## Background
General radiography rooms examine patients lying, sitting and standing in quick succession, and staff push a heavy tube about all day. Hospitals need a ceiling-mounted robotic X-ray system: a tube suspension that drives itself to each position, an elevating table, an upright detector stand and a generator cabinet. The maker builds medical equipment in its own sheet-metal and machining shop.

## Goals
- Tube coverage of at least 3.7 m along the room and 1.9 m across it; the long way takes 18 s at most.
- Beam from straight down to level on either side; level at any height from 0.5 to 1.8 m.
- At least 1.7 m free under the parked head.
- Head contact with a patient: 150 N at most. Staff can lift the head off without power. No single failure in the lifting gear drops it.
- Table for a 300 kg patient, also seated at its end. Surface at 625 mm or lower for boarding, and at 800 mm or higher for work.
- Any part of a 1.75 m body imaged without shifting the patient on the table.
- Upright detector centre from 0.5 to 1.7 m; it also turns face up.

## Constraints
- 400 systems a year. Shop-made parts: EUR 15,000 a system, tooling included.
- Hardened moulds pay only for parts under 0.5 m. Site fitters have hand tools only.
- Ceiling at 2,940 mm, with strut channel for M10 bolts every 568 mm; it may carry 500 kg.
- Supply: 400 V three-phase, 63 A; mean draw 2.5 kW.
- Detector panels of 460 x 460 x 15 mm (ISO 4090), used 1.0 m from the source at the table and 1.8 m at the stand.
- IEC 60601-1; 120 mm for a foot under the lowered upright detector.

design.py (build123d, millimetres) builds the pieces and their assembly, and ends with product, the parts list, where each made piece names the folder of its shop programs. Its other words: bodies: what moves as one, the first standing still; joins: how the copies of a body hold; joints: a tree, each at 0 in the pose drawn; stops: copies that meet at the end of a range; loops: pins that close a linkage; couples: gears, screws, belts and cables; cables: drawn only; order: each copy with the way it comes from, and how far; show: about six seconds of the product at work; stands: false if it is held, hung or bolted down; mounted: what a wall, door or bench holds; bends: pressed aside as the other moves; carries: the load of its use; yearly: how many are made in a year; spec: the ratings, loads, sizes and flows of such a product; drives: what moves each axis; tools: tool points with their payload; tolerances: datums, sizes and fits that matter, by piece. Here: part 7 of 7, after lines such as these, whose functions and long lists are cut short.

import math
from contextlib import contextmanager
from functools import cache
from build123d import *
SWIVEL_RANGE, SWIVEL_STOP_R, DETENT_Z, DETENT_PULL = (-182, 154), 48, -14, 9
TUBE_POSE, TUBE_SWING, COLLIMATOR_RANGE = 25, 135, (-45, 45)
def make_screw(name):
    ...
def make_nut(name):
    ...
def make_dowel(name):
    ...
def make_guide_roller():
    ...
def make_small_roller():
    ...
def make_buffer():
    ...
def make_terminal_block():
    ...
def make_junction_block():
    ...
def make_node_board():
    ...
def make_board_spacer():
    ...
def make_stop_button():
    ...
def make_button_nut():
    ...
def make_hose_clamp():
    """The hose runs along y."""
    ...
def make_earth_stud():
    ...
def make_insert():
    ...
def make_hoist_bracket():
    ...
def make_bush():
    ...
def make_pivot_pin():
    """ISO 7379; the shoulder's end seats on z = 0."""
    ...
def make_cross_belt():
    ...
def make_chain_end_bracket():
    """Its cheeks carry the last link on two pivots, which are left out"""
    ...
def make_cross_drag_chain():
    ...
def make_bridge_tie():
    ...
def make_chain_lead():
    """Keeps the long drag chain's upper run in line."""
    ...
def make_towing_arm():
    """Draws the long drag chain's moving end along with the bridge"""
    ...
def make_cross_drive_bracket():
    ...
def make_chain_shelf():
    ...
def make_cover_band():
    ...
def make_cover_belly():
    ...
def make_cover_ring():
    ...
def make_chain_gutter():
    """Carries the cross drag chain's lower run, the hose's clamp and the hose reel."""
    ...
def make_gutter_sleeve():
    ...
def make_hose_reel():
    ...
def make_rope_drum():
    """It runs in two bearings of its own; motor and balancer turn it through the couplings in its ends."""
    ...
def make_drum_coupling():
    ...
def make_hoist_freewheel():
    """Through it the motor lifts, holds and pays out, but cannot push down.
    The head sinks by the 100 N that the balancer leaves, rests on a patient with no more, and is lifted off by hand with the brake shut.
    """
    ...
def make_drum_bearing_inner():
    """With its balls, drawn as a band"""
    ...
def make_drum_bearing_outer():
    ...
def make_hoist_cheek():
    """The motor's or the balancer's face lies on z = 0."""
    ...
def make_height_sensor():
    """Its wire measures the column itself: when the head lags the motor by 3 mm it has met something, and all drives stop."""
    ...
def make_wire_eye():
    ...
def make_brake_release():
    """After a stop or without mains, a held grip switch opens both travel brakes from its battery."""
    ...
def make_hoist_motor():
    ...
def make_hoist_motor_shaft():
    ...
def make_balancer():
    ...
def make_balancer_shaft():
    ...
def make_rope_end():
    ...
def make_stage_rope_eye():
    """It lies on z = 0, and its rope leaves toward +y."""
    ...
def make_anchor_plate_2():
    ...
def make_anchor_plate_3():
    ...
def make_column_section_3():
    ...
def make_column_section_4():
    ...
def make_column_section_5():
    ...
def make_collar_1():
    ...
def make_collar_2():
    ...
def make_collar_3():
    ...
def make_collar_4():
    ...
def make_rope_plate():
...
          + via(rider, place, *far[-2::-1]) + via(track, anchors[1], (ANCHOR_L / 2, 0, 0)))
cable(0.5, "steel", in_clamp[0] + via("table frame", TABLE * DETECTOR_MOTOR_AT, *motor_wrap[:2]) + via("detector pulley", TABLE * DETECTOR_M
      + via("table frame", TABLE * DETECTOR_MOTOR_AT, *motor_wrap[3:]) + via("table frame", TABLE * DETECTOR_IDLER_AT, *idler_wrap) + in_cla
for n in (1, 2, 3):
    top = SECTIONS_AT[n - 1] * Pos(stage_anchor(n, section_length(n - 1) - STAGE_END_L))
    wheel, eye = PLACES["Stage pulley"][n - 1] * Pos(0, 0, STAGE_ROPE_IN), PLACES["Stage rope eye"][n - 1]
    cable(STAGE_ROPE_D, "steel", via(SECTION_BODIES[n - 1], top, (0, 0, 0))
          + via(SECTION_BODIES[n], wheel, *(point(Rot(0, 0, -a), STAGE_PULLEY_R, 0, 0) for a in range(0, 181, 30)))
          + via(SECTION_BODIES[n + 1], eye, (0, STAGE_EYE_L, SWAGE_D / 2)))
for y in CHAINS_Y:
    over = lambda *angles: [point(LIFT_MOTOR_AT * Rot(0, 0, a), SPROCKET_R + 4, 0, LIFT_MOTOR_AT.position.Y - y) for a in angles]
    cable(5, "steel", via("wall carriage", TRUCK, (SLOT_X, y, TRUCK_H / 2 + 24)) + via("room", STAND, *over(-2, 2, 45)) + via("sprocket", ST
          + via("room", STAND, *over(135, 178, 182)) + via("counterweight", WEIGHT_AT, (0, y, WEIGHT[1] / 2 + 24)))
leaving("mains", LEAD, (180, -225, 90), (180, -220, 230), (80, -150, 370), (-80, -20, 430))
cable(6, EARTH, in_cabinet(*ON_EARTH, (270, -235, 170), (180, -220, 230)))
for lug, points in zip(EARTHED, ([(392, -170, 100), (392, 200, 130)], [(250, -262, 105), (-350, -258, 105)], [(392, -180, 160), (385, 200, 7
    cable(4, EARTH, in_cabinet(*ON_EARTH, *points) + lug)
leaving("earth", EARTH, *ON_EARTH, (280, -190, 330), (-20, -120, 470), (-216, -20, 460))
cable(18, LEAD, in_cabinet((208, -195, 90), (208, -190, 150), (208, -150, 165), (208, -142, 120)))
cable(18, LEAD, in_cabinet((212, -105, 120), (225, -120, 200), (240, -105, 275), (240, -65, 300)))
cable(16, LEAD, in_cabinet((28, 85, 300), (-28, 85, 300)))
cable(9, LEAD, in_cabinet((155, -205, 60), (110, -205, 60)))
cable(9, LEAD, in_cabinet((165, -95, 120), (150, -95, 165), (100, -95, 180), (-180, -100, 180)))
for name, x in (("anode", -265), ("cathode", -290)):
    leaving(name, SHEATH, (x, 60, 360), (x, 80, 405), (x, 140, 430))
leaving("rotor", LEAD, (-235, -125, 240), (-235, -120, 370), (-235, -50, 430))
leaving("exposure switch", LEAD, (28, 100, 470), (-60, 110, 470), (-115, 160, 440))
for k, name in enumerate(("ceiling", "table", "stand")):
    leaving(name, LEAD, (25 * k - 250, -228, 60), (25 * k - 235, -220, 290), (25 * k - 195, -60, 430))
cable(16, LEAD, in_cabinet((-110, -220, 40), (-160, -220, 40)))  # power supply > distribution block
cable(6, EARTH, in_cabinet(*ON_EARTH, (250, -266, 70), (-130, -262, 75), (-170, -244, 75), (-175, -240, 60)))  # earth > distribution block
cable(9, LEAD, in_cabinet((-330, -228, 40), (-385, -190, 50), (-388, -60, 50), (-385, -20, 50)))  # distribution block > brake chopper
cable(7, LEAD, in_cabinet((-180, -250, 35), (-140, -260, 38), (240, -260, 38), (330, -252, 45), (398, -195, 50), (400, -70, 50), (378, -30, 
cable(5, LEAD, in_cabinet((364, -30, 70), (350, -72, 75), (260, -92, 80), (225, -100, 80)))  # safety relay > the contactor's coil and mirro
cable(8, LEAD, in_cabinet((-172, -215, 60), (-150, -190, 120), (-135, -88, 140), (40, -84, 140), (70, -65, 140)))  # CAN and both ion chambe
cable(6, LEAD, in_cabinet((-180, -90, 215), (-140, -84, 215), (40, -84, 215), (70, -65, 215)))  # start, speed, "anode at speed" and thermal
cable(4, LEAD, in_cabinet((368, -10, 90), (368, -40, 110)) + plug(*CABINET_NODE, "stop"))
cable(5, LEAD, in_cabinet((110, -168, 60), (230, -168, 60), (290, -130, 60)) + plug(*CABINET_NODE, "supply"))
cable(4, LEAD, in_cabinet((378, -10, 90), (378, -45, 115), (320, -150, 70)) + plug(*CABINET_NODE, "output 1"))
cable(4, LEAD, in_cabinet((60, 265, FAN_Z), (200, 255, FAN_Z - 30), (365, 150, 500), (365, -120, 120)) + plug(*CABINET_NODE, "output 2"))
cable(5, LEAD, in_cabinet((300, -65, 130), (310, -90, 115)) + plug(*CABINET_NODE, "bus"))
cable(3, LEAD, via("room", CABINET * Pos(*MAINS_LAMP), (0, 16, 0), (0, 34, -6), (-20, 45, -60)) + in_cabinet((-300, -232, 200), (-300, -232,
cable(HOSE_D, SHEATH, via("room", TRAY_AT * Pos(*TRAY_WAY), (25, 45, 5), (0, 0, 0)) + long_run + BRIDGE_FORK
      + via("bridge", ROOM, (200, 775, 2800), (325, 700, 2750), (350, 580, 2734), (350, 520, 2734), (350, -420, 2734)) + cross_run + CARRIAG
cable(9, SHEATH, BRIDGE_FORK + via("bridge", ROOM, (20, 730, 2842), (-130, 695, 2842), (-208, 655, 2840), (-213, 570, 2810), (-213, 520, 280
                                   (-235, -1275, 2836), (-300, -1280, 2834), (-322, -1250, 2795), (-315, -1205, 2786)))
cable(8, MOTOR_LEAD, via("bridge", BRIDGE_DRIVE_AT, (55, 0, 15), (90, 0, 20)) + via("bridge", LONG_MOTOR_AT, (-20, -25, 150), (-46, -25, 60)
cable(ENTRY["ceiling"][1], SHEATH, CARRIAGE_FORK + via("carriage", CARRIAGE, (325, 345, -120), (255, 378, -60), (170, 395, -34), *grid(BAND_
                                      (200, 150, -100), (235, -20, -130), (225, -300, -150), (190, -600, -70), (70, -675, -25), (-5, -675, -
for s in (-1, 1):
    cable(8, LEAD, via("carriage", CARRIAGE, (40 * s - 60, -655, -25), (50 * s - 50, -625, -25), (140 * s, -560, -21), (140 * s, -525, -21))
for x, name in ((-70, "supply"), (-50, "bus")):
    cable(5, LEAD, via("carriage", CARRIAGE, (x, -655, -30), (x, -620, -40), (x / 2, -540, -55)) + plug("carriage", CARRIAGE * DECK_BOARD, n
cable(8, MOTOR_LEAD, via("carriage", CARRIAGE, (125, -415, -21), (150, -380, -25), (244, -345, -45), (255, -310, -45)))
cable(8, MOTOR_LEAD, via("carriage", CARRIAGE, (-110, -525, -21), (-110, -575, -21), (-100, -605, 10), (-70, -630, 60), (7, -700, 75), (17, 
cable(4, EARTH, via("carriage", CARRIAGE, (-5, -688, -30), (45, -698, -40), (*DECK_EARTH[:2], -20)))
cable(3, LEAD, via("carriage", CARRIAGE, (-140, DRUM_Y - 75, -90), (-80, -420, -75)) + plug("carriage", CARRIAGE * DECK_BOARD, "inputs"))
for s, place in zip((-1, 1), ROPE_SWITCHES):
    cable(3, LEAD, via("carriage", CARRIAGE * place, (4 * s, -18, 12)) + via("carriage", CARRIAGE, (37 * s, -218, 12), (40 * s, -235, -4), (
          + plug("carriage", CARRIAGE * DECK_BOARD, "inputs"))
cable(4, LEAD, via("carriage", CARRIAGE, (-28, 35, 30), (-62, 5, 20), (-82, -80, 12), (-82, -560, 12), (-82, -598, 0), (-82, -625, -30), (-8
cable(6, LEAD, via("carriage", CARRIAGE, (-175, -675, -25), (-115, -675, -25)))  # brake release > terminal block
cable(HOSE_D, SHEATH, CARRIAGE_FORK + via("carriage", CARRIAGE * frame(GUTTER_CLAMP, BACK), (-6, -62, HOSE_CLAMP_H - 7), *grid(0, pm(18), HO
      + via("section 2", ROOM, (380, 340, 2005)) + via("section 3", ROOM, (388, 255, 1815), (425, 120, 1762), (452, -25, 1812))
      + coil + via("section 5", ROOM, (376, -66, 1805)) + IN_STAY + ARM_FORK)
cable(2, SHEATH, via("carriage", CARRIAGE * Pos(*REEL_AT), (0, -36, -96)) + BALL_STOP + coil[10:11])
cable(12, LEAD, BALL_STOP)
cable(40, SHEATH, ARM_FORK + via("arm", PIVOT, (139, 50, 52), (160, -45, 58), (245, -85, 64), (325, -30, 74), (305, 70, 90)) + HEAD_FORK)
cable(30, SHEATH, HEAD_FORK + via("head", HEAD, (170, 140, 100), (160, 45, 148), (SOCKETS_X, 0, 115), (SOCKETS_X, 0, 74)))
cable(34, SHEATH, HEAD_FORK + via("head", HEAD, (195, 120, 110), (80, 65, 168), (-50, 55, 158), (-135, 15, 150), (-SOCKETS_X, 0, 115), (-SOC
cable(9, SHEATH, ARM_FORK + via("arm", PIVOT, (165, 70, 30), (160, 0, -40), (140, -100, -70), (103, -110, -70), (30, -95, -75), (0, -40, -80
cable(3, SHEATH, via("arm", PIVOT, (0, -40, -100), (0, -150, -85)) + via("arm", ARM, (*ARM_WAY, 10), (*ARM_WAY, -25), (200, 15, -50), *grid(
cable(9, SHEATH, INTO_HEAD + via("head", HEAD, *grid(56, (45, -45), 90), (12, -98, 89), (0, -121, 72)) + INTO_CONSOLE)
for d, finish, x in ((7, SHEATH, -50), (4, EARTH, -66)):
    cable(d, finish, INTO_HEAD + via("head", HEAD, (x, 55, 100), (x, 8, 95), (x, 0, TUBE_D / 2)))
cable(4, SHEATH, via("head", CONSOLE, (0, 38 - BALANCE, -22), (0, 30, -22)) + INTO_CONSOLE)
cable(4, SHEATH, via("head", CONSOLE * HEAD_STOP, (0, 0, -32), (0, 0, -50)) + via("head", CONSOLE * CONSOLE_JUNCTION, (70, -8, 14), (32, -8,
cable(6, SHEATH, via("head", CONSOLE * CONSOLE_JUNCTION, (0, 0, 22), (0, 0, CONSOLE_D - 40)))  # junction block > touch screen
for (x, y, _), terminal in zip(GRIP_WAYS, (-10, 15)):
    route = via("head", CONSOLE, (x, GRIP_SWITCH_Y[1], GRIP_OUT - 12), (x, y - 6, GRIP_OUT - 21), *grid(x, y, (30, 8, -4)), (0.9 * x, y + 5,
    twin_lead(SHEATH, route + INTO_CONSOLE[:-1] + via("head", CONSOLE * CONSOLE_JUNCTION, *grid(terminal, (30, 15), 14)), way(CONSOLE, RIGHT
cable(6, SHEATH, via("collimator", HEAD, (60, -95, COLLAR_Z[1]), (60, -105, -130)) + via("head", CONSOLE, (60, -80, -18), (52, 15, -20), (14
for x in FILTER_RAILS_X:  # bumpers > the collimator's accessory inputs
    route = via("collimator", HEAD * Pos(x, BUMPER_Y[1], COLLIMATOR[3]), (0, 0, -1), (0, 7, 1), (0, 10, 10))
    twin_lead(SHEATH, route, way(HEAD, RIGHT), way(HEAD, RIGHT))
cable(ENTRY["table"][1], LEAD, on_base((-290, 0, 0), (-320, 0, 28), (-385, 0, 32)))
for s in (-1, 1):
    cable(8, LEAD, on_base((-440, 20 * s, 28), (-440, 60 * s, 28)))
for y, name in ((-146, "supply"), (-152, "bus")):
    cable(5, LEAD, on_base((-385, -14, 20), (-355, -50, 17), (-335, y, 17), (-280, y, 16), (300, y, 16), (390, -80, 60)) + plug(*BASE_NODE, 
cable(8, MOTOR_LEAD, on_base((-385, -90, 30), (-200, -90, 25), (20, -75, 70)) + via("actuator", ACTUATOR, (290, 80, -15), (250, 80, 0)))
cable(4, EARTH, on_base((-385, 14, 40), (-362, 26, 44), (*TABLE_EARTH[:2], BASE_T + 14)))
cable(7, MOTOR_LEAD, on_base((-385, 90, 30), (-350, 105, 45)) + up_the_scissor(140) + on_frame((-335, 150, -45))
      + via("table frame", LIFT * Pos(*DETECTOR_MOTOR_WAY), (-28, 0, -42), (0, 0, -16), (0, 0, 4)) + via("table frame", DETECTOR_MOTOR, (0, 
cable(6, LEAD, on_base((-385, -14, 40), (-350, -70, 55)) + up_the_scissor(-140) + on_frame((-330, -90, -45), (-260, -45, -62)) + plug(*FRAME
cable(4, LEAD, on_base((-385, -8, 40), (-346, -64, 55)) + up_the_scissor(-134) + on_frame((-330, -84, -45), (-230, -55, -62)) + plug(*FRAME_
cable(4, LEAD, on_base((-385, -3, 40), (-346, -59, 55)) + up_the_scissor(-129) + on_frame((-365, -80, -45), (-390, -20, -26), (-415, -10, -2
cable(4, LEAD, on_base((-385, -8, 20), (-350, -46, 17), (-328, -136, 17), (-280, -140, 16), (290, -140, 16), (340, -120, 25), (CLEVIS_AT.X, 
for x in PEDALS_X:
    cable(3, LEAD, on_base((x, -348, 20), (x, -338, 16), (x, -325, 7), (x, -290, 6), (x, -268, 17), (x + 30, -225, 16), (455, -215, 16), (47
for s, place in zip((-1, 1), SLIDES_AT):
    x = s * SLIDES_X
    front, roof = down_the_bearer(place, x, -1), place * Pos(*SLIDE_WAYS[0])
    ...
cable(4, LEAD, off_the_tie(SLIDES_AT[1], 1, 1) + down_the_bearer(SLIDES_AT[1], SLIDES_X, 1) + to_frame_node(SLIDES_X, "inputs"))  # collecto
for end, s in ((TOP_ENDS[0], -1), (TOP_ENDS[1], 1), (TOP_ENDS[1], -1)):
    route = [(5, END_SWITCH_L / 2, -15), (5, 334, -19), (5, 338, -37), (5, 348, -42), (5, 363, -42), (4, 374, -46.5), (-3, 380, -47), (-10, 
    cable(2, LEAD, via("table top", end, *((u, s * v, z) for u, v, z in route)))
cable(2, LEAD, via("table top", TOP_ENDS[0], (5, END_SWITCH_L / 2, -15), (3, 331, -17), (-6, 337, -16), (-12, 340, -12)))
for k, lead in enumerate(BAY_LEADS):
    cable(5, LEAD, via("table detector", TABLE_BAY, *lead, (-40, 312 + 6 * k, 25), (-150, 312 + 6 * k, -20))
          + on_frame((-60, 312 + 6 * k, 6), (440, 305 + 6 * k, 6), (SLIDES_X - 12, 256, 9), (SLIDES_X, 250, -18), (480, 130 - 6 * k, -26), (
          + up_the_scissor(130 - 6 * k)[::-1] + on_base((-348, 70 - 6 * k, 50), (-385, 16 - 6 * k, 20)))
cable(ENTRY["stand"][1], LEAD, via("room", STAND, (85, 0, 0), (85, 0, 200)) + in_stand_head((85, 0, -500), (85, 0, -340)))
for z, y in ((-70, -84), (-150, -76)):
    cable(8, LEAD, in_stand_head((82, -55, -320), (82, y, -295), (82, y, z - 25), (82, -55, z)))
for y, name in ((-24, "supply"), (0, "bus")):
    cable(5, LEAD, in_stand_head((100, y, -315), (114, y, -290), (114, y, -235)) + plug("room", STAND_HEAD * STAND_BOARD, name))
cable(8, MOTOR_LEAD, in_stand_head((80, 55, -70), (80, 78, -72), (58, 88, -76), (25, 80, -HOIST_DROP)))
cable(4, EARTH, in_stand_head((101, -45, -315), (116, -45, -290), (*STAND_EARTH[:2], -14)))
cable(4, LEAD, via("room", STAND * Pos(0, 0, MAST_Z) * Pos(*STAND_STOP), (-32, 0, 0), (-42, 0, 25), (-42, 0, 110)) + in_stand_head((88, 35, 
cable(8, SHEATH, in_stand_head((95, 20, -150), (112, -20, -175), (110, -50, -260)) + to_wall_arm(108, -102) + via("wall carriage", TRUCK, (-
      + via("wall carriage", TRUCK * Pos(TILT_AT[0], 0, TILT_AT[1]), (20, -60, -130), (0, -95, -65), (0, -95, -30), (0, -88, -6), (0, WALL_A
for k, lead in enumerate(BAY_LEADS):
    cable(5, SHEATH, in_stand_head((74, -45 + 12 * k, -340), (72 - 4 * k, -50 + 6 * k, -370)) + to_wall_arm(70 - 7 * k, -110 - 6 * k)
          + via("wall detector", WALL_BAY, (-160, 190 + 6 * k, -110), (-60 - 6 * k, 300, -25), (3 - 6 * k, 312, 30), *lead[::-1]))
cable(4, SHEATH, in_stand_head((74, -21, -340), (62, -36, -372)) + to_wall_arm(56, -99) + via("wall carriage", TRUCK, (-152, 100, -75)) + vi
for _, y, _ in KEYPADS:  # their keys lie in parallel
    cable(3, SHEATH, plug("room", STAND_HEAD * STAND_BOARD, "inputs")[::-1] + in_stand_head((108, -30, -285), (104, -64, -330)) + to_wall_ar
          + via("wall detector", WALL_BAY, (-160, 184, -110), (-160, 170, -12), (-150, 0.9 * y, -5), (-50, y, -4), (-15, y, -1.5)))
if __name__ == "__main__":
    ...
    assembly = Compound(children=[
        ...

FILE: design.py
        *copies("Stage rope eye", make_stage_rope_eye()),  # Stage rope eye
        *copies("Anchor plate 2", make_anchor_plate_2()),  # Anchor plate 2
        *copies("Anchor plate 3", make_anchor_plate_3()),  # Anchor plate 3
        *copies("Column section 3", make_column_section_3()),  # Column section 3
        *copies("Column section 4", make_column_section_4()),  # Column section 4
        *copies("Column section 5", make_column_section_5()),  # Column section 5
        *copies("Rope plate", make_rope_plate()),  # Rope plate
        *copies("Rope end", make_rope_end()),  # Rope end
        *copies("Wire eye", make_wire_eye()),  # Wire eye
        *copies("Collar 1", make_collar_1()),  # Collar 1
        *copies("Collar 2", make_collar_2()),  # Collar 2
        *copies("Collar 3", make_collar_3()),  # Collar 3
        *copies("Collar 4", make_collar_4()),  # Collar 4
        *copies("Hoist cheek", make_hoist_cheek()),  # Hoist cheek
        *copies("Hoist motor", make_hoist_motor()),  # Hoist motor
        *copies("Hoist motor shaft", make_hoist_motor_shaft()),  # Hoist motor shaft
        *copies("Rope drum", make_rope_drum()),  # Rope drum
        *copies("Hoist freewheel", make_hoist_freewheel()),  # Hoist freewheel
        *copies("Drum coupling", make_drum_coupling()),  # Drum coupling
        *copies("Drum bearing inner", make_drum_bearing_inner()),  # Drum bearing inner
        *copies("Drum bearing outer", make_drum_bearing_outer()),  # Drum bearing outer
        *copies("Balancer", make_balancer()),  # Balancer
        *copies("Balancer shaft", make_balancer_shaft()),  # Balancer shaft
        *copies("Height sensor", make_height_sensor()),  # Height sensor
        *copies("Cross drive bracket", make_cross_drive_bracket()),  # Cross drive bracket
        *copies("Terminal block", make_terminal_block()),  # Terminal block
        *copies("Brake release", make_brake_release()),  # Brake release
        *copies("Earth stud", make_earth_stud()),  # Earth stud
        *copies("Board spacer", make_board_spacer()),  # Board spacer
        *copies("Node board", make_node_board()),  # Node board
        *copies("Bridge tie", make_bridge_tie()),  # Bridge tie
        *copies("Chain lead", make_chain_lead()),  # Chain lead
        *copies("Towing arm", make_towing_arm()),  # Towing arm
        *copies("Chain end bracket", make_chain_end_bracket()),  # Chain end bracket
        *copies("Cross belt", make_cross_belt()),  # Cross belt
        *copies("Cover band", make_cover_band()),  # Cover band
        *copies("Cover belly", make_cover_belly()),  # Cover belly
        *copies("Cover ring", make_cover_ring()),  # Cover ring
        *copies("Gutter sleeve", make_gutter_sleeve()),  # Gutter sleeve
        *copies("Chain gutter", make_chain_gutter()),  # Chain gutter
        *copies("Hose reel", make_hose_reel()),  # Hose reel
        *copies("Chain shelf", make_chain_shelf()),  # Chain shelf
        *copies("Cross drag chain", make_cross_drag_chain()),  # Cross drag chain
        *copies("Hose clamp", make_hose_clamp()),  # Hose clamp
        *copies("Spindle", make_spindle()),  # Spindle
        *copies("Encoder magnet", make_encoder_magnet()),  # Encoder magnet
        *copies("Arm", make_arm()),  # Arm
        *copies("Bearing cone", make_bearing_cone()),  # Bearing cone
        *copies("Bearing cup", make_bearing_cup()),  # Bearing cup
        *copies("Lock nut", make_lock_nut()),  # Lock nut
        *copies("Index plunger", make_index_plunger()),  # Index plunger
        *copies("Index pin", make_index_pin()),  # Index pin
        *copies("Pivot post", make_pivot_post()),  # Pivot post
        *copies("Tube motor", make_tube_motor()),  # Tube motor
        *copies("Tube motor shaft", make_tube_motor_shaft()),  # Tube motor shaft
        *copies("Pivot coupling", make_pivot_coupling()),  # Pivot coupling
        *copies("Pivot housing", make_pivot_housing()),  # Pivot housing
        *copies("Pivot shaft", make_pivot_shaft()),  # Pivot shaft
        *copies("Arm cover", make_arm_cover()),  # Arm cover
        *copies("Swivel encoder", make_swivel_encoder()),  # Swivel encoder
        *copies("Post cover", make_post_cover()),  # Post cover
        *copies("Hose stay", make_hose_stay()),  # Hose stay
        *copies("Cradle plate", make_cradle_plate()),  # Cradle plate
        *copies("Tube saddle", make_tube_saddle()),  # Tube saddle
        *copies("Tube assembly", make_tube_assembly()),  # Tube assembly
        *copies("Tube cap", make_tube_cap()),  # Tube cap
        *copies("Force sensor", make_force_sensor()),  # Force sensor
        *copies("Console plate", make_console_plate()),  # Console plate
        *copies("Console grommet", make_console_grommet()),  # Console grommet
        *copies("Lead grommet", make_lead_grommet()),  # Lead grommet
        *copies("Junction block", make_junction_block()),  # Junction block
        *copies("Handle bracket", make_handle_bracket()),  # Handle bracket
        *copies("Console shell", make_console_shell()),  # Console shell
        *copies("Stop button", make_stop_button()),  # Stop button
        *copies("Button nut", make_button_nut()),  # Button nut
        *copies("Upper handle", make_upper_handle()),  # Upper handle
        *copies("Touch screen", make_touch_screen()),  # Touch screen
        *copies("Lower handle", make_lower_handle()),  # Lower handle
        *copies("Grip switch", make_grip_switch()),  # Grip switch
        *copies("Tube cover", make_tube_cover()),  # Tube cover
        *copies("Cover plug", make_cover_plug()),  # Cover plug
        *copies("Collimator collar", make_collimator_collar()),  # Collimator collar
        *copies("Collimator", make_collimator()),  # Collimator
        *copies("Collimator knob", make_collimator_knob()),  # Collimator knob
        *copies("Head bumper", make_head_bumper()),  # Head bumper
        *copies("Inner brace", make_inner_brace()),  # Inner brace
        *copies("Scissor arm", make_scissor_arm()),  # Scissor arm
        *copies("Bush", make_bush()),  # Bush
        *copies("Axle bush", make_axle_bush()),  # Axle bush
        *copies("Outer brace", make_outer_brace()),  # Outer brace
        *copies("Clevis", make_clevis()),  # Clevis
        *copies("Lift actuator", make_lift_actuator()),  # Lift actuator
        *copies("Lift actuator rod", make_lift_actuator_rod()),  # Lift actuator rod
        *copies("Clevis pin", make_clevis_pin()),  # Clevis pin
        *copies("Pin keeper", make_pin_keeper()),  # Pin keeper
        *copies("Axle sleeve", make_axle_sleeve()),  # Axle sleeve
        *copies("Axle spacer", make_axle_spacer()),  # Axle spacer
        *copies("Scissor axle", make_scissor_axle()),  # Scissor axle
        *copies("Axle circlip", make_axle_circlip()),  # Axle circlip
        *copies("Scissor track", make_scissor_track()),  # Scissor track
        *copies("Pivot pin", make_pivot_pin()),  # Pivot pin
        *copies("Guide roller", make_guide_roller()),  # Guide roller
        *copies("Table base", make_table_base()),  # Table base
        *copies("Pedal switch", make_pedal_switch()),  # Pedal switch
        *copies("Pedal rod", make_pedal_rod()),  # Pedal rod
        *copies("Pedal", make_pedal()),  # Pedal
        *copies("Pedal lug", make_pedal_lug()),  # Pedal lug
        *copies("Plinth", make_plinth()),  # Plinth
        *copies("Middle shroud", make_middle_shroud()),  # Middle shroud
        *copies("Shroud lifter", make_shroud_lifter()),  # Shroud lifter
        *copies("Shroud glide", make_shroud_glide()),  # Shroud glide
        *copies("Lift plate", make_lift_plate()),  # Lift plate
        *copies("Cross bearer", make_cross_bearer()),  # Cross bearer
        *copies("Float buffer", make_float_buffer()),  # Float buffer
        *copies("Cross lock", make_cross_lock()),  # Cross lock
        *copies("Table grommet", make_table_grommet()),  # Table grommet
        *copies("Buffer", make_buffer()),  # Buffer
        *copies("Detector base", make_detector_base()),  # Detector base
        *copies("Detector truck", make_detector_truck()),  # Detector truck
        *copies("Detector bracket", make_detector_bracket()),  # Detector bracket
        *copies("Detector motor", make_detector_motor()),  # Detector motor
        *copies("Detector motor shaft", make_detector_motor_shaft()),  # Detector motor shaft
        *copies("Detector pulley", make_detector_pulley()),  # Detector pulley
        *copies("Idler bracket", make_idler_bracket()),  # Idler bracket
        *copies("Detector idler", make_detector_idler()),  # Detector idler
        *copies("Detector belt", make_detector_belt()),  # Detector belt
        *copies("Detector belt clamp", make_detector_belt_clamp()),  # Detector belt clamp
        *copies("Belt block", make_belt_block()),  # Belt block
        *copies("Detector side", make_detector_side()),  # Detector side
        *copies("Ion chamber", make_ion_chamber()),  # Ion chamber
        *copies("Detector back", make_detector_back()),  # Detector back
        *copies("Detector grommet", make_detector_grommet()),  # Detector grommet
        *copies("Panel dock", make_panel_dock()),  # Panel dock
        *copies("Grid catch", make_grid_catch()),  # Grid catch
        *copies("Table grid", make_table_grid()),  # Table grid
        *copies("Drawer", make_drawer()),  # Drawer
        *copies("Drawer catch", make_drawer_catch()),  # Drawer catch
        *copies("Table handle", make_table_handle()),  # Table handle
        *copies("Insert", make_insert()),  # Insert
        *copies("Detector panel", make_detector_panel()),  # Detector panel
        *copies("Panel guide", make_panel_guide()),  # Panel guide
        *copies("Panel clip", make_panel_clip()),  # Panel clip
        *copies("Panel latch", make_panel_latch()),  # Panel latch
        *copies("Panel latch bolt", make_panel_latch_bolt()),  # Panel latch bolt
        *copies("Small roller", make_small_roller()),  # Small roller
        *copies("Detector lid", make_detector_lid()),  # Detector lid
        *copies("Detector runway", make_detector_runway()),  # Detector runway
        *copies("Upper shroud", make_upper_shroud()),  # Upper shroud
        *copies("Shroud trim", make_shroud_trim()),  # Shroud trim
        *copies("Cross slide", make_cross_slide()),  # Cross slide
        *copies("Cross lock strip", make_cross_lock_strip()),  # Cross lock strip
        *copies("Guard mat", make_guard_mat()),  # Guard mat
        *copies("Lead clip", make_lead_clip()),  # Lead clip
        *copies("Slide tie", make_slide_tie()),  # Slide tie
        *copies("Side roller", make_side_roller()),  # Side roller
        *copies("Top lock", make_top_lock()),  # Top lock
        *copies("Collector", make_collector()),  # Collector
        *copies("Slide cap", make_slide_cap()),  # Slide cap
        *copies("Top roller", make_top_roller()),  # Top roller
        *copies("Release button", make_release_button()),  # Release button
        *copies("Edge rail", make_edge_rail()),  # Edge rail
        *copies("Upper track", make_upper_track()),  # Upper track
        *copies("Lower track", make_lower_track()),  # Lower track
        *copies("Rail switch", make_rail_switch()),  # Rail switch
        *copies("Table top", make_table_top()),  # Table top
        *copies("Top lock strip", make_top_lock_strip()),  # Top lock strip
        *copies("Conductor strip", make_conductor_strip()),  # Conductor strip
        *copies("End bar", make_end_bar()),  # End bar
        *copies("End switch", make_end_switch()),  # End switch
        *copies("Stand foot", make_stand_foot()),  # Stand foot
        *copies("Buffer post", make_buffer_post()),  # Buffer post
        *copies("Stand column", make_stand_column()),  # Stand column
        *copies("Tie rod", make_tie_rod()),  # Tie rod
        *copies("Counterweight", make_counterweight()),  # Counterweight
        *copies("Chain anchor", make_chain_anchor()),  # Chain anchor
        *copies("Weight glide", make_weight_glide()),  # Weight glide
        *copies("Wall truck", make_wall_truck()),  # Wall truck
        *copies("Hoist bracket", make_hoist_bracket()),  # Hoist bracket
        *copies("Stand motor", make_stand_motor()),  # Stand motor
        *copies("Stand motor shaft", make_stand_motor_shaft()),  # Stand motor shaft
        *copies("Sprocket", make_sprocket()),  # Sprocket
        *copies("Stand head", make_stand_head()),  # Stand head
        *copies("Electronics panel", make_electronics_panel()),  # Electronics panel
        *copies("Stand cap", make_stand_cap()),  # Stand cap
        *copies("Stand hatch", make_stand_hatch()),  # Stand hatch
        *copies("Slot lip", make_slot_lip()),  # Slot lip
        *copies("Slot spacer", make_slot_spacer()),  # Slot spacer

        *copies("Motor arm", make_motor_arm()),  # Motor arm
        *copies("Tilt motor", make_tilt_motor()),  # Tilt motor
        *copies("Tilt motor shaft", make_tilt_motor_shaft()),  # Tilt motor shaft
        *copies("Tilt tube", make_tilt_tube()),  # Tilt tube
        *copies("Idle arm", make_idle_arm()),  # Idle arm
        *copies("Keyed ear", make_keyed_ear()),  # Keyed ear
        *copies("Idle ear", make_idle_ear()),  # Idle ear
        *copies("Wall grid", make_wall_grid()),  # Wall grid
        *copies("Wall handle", make_wall_handle()),  # Wall handle
        *copies("Stand keypad", make_stand_keypad()),  # Stand keypad
        *copies("Face spacer", make_face_spacer()),  # Face spacer
        *copies("Detector face", make_detector_face()),  # Detector face
        *copies("Face backing", make_face_backing()),  # Face backing
        *copies("Cabinet pan", make_cabinet_pan()),  # Cabinet pan
        *copies("Castor", make_castor()),  # Castor
        *copies("Levelling foot", make_levelling_foot()),  # Levelling foot
        *copies("High voltage tank", make_high_voltage_tank()),  # High voltage tank
        *copies("Inverter", make_inverter()),  # Inverter
        *copies("Rotor starter", make_rotor_starter()),  # Rotor starter
        *copies("Power supply", make_power_supply()),  # Power supply
        *copies("Contactor", make_contactor()),  # Contactor
        *copies("Breaker", make_breaker()),  # Breaker
        *copies("Distribution block", make_distribution_block()),  # Distribution block
        *copies("Safety relay", make_safety_relay()),  # Safety relay
        *copies("Brake chopper", make_brake_chopper()),  # Brake chopper
        *copies("Cabinet shell", make_cabinet_shell()),  # Cabinet shell
        *copies("Panel earth stud", make_panel_earth_stud()),  # Panel earth stud
        *copies("Cabinet skirt", make_cabinet_skirt()),  # Cabinet skirt
        *copies("Cabinet front", make_cabinet_front()),  # Cabinet front
        *copies("Mains lamp", make_mains_lamp()),  # Mains lamp
        *copies("Cable entry", make_cable_entry()),  # Cable entry
        *copies("Fan", make_fan()),  # Fan
        *copies("Cabinet lid", make_cabinet_lid()),  # Cabinet lid
        *copies("Anchor screw M10x35", make_screw("Anchor screw M10x35")),  # Anchor screw M10x35
        *copies("Button screw M5x10", make_screw("Button screw M5x10")),  # Button screw M5x10
        *copies("Cap screw M8x25", make_screw("Cap screw M8x25")),  # Cap screw M8x25
        *copies("Countersunk screw M5x14", make_screw("Countersunk screw M5x14")),  # Countersunk screw M5x14
        *copies("Set screw M5x10", make_screw("Set screw M5x10")),  # Set screw M5x10
        *copies("Cap screw M6x16", make_screw("Cap screw M6x16")),  # Cap screw M6x16
        *copies("Button screw M4x8", make_screw("Button screw M4x8")),  # Button screw M4x8
        *copies("Countersunk screw M8x25", make_screw("Countersunk screw M8x25")),  # Countersunk screw M8x25
        *copies("Cap screw M8x35", make_screw("Cap screw M8x35")),  # Cap screw M8x35
        *copies("Cap screw M8x20", make_screw("Cap screw M8x20")),  # Cap screw M8x20
        *copies("Countersunk screw M5x10", make_screw("Countersunk screw M5x10")),  # Countersunk screw M5x10
        *copies("Cap screw M5x14", make_screw("Cap screw M5x14")),  # Cap screw M5x14
        *copies("Countersunk screw M5x20", make_screw("Countersunk screw M5x20")),  # Countersunk screw M5x20
        *copies("Cap screw M6x25", make_screw("Cap screw M6x25")),  # Cap screw M6x25
        *copies("Countersunk screw M5x12", make_screw("Countersunk screw M5x12")),  # Countersunk screw M5x12
        *copies("Cap screw M6x20", make_screw("Cap screw M6x20")),  # Cap screw M6x20
        *copies("Countersunk screw M6x20", make_screw("Countersunk screw M6x20")),  # Countersunk screw M6x20
        *copies("Countersunk screw M6x55", make_screw("Countersunk screw M6x55")),  # Countersunk screw M6x55
        *copies("Cap screw M6x12", make_screw("Cap screw M6x12")),  # Cap screw M6x12
        *copies("Cap screw M3x6", make_screw("Cap screw M3x6")),  # Cap screw M3x6
        *copies("Cap screw M5x12", make_screw("Cap screw M5x12")),  # Cap screw M5x12
        *copies("Cap screw M8x16", make_screw("Cap screw M8x16")),  # Cap screw M8x16
        *copies("Countersunk screw M6x35", make_screw("Countersunk screw M6x35")),  # Countersunk screw M6x35
        *copies("Cap screw M6x10", make_screw("Cap screw M6x10")),  # Cap screw M6x10
        *copies("Cap screw M6x35", make_screw("Cap screw M6x35")),  # Cap screw M6x35
        *copies("Cap screw M8x50", make_screw("Cap screw M8x50")),  # Cap screw M8x50
        *copies("Countersunk screw M3x8", make_screw("Countersunk screw M3x8")),  # Countersunk screw M3x8
        *copies("Button screw M4x10", make_screw("Button screw M4x10")),  # Button screw M4x10
        *copies("Countersunk screw M6x25", make_screw("Countersunk screw M6x25")),  # Countersunk screw M6x25
        *copies("Cap screw M6x40", make_screw("Cap screw M6x40")),  # Cap screw M6x40
        *copies("Countersunk screw M6x16", make_screw("Countersunk screw M6x16")),  # Countersunk screw M6x16
        *copies("Set screw M5x16", make_screw("Set screw M5x16")),  # Set screw M5x16
        *copies("Countersunk screw M10x25", make_screw("Countersunk screw M10x25")),  # Countersunk screw M10x25
        *copies("Cap screw M5x20", make_screw("Cap screw M5x20")),  # Cap screw M5x20
        *copies("Button screw M4x6", make_screw("Button screw M4x6")),  # Button screw M4x6
        *copies("Cap screw M5x16", make_screw("Cap screw M5x16")),  # Cap screw M5x16
        *copies("Countersunk screw M5x25", make_screw("Countersunk screw M5x25")),  # Countersunk screw M5x25
        *copies("Countersunk screw M4x12", make_screw("Countersunk screw M4x12")),  # Countersunk screw M4x12
        *copies("Button screw M4x12", make_screw("Button screw M4x12")),  # Button screw M4x12
        *copies("Cap screw M5x8", make_screw("Cap screw M5x8")),  # Cap screw M5x8
        *copies("Countersunk screw M6x40", make_screw("Countersunk screw M6x40")),  # Countersunk screw M6x40
        *copies("Countersunk screw M8x30", make_screw("Countersunk screw M8x30")),  # Countersunk screw M8x30
        *copies("Button screw M4x16", make_screw("Button screw M4x16")),  # Button screw M4x16
        *copies("Hexagon nut M16", make_nut("Hexagon nut M16")),  # Hexagon nut M16
        *copies("Hexagon nut M8", make_nut("Hexagon nut M8")),  # Hexagon nut M8
        *copies("Thin nut M6", make_nut("Thin nut M6")),  # Thin nut M6
        *copies("Hexagon nut M5", make_nut("Hexagon nut M5")),  # Hexagon nut M5
        *copies("Clinch nut M5", make_nut("Clinch nut M5")),  # Clinch nut M5
        *copies("Hexagon nut M12", make_nut("Hexagon nut M12")),  # Hexagon nut M12
        *copies("Clinch nut M6", make_nut("Clinch nut M6")),  # Clinch nut M6
        *copies("Clinch nut M4", make_nut("Clinch nut M4")),  # Clinch nut M4
        *copies("Hexagon nut M10", make_nut("Hexagon nut M10")),  # Hexagon nut M10
        *copies("Hexagon nut M4", make_nut("Hexagon nut M4")),  # Hexagon nut M4
        *copies("Dowel pin 6x10", make_dowel("Dowel pin 6x10")),  # Dowel pin 6x10
        *copies("Dowel pin 6x16", make_dowel("Dowel pin 6x16")),  # Dowel pin 6x16
    ])

product = {
    "name": "Ceiling-mounted robotic X-ray system",
    "yearly": 400,

    "pieces": {name: PIECES[name] for name in PLACES},
    "bodies": BODIES, "joins": JOINS, "joints": JOINTS, "stops": STOPS, "loops": LOOPS, "couples": COUPLES, "bends": BENDS,
    "drives": DRIVES, "tools": TOOLS, "carries": CARRIES, "order": STEPS[0],
    # Supply rails
    #   400 V three-phase, 63 A: mains > breaker > power supply; breaker > contactor > rotor starter, and inverter > high voltage tank
    #   Earth: mains > the pan's stud > a stud on each cabinet panel, and through the trunks to deck, tube housing, table base and stand head
    #   150 kV: tank > two high-voltage cables in trunk and hose > the tube's sockets; rotor starter > stator lead with thermal switch > tube
    #   48 V 100 A and 24 V 15 A: power supply > distribution block > three trunks > terminal blocks in carriage, table and wall stand
    #     the eight motors take 43 A at their ratings and 95 A at their peaks, 59 A of it at the ceiling; the brake chopper takes the 160 W that the table gives back
    #     each trunk also has CAN, both channels of the stop loop and of torque off; those of table and stand have screened cores for the ion chamber
    # Drives on 48 V; one hybrid lead takes phases, brake and encoder to each motor
    #   bridge: Servo drive-1 > Travel motor-1          carriage: Servo drive-2 > Travel motor-2       column: Servo drive-3 > Hoist motor
    #   table lift: Servo drive-4 > Lift actuator       table detector: Servo drive-5 > Detector motor
    #   wall lift: Servo drive-6 > Stand motor          wall tilt: Servo drive-7 > Tilt motor          tube angle: hose > Tube motor, drive built in
    # On 24 V and CAN
    #   hose > Junction block-1 > Touch screen, Force sensor and Collimator; Tube motor > Swivel encoder; the table's terminal block > Clevis pin
    #   Head bumpers > inputs of the Collimator; the carriage's terminal block > Height sensor and Brake release
    #   Grip switches > inputs of the Touch screen: only while one is held do the drives follow the push and twist that the Force sensor reads;
    #     a pair of cores in the hose also takes them to the Brake release, whose battery feeds the release inputs of Servo drives-1 and -2
    #   Node board-1 (carriage): the balancer's switch and both Rope switches; -2 (table base): four Pedal switches, which act on a double press
    #   Node board-3 (table frame): Top locks on output 1, Cross locks on output 2, Release buttons, Guard mats,
    #     and Rail switches and End switches through Conductor strip and Collector (a broken circuit also stops the lift); Node board-4 (wall stand): Stand keypads
    #   Node board-5 (cabinet): the safety relay's reset on output 1 and its signalling contact on "stop", Fan on output 2; other outputs are spare
    #   terminal blocks of table and stand > Panel docks, which charge the Detector panels, and Ion chambers
    # Exposure: the switch in the control room > inverter, which runs the rotor starter and fires only with the anode at speed and the thermal switch shut;
    #   field select and dose signal run from each Ion chamber through terminal block, trunk and distribution block to the inverter, which ends the exposure
    # Stop loop, two channels that pass no board: safety relay > distribution block > head button (Junction block-1) > front and rear table buttons (linked in
    #   series in Junction block-2) > column and arm buttons of the stand (linked in series in its terminal block) > safety relay
    #   The relay's contacts feed the contactor's coil and safe torque off of all eight drives; all brakes close without current
    "cables": CABLES,
    "tolerances": {"together": [["Deck", "Hoist cheek"]] + [[f"Column section {n}", "Roller plate"] for n in range(1, 5)]},  # dowel holes
    "stands": False, "mounted": MOUNTED,
    "show": [{"move": {"bridge": -387, "carriage": 230, "column": 280, "tube angle": -TUBE_POSE, "table lift": 120, "top along": 300, "top across": 35,
                       "table detector": 100, "wall lift": -400, "wall tilt": 90}, "seconds": 1.8},
             {"move": {"detent": DETENT_PULL, "collimator": 20}, "seconds": 0.4},
             {"move": {"bridge": -520, "carriage": -427, "swivel": 90, "collimator": 0}, "seconds": 1.5},
             {"move": {"bridge": 370, "carriage": -405, "column": -64, "swivel": 0, "tube angle": 90 - TUBE_POSE, "table lift": 0, "top along": 0, "wall lift": 285, "wall tilt": 0}, "seconds": 2.2},
             {"move": {"detent": 0}, "seconds": 0.4}],
    "spec": {"grams": 960000, "volts": 400, "watts": 2500},
}
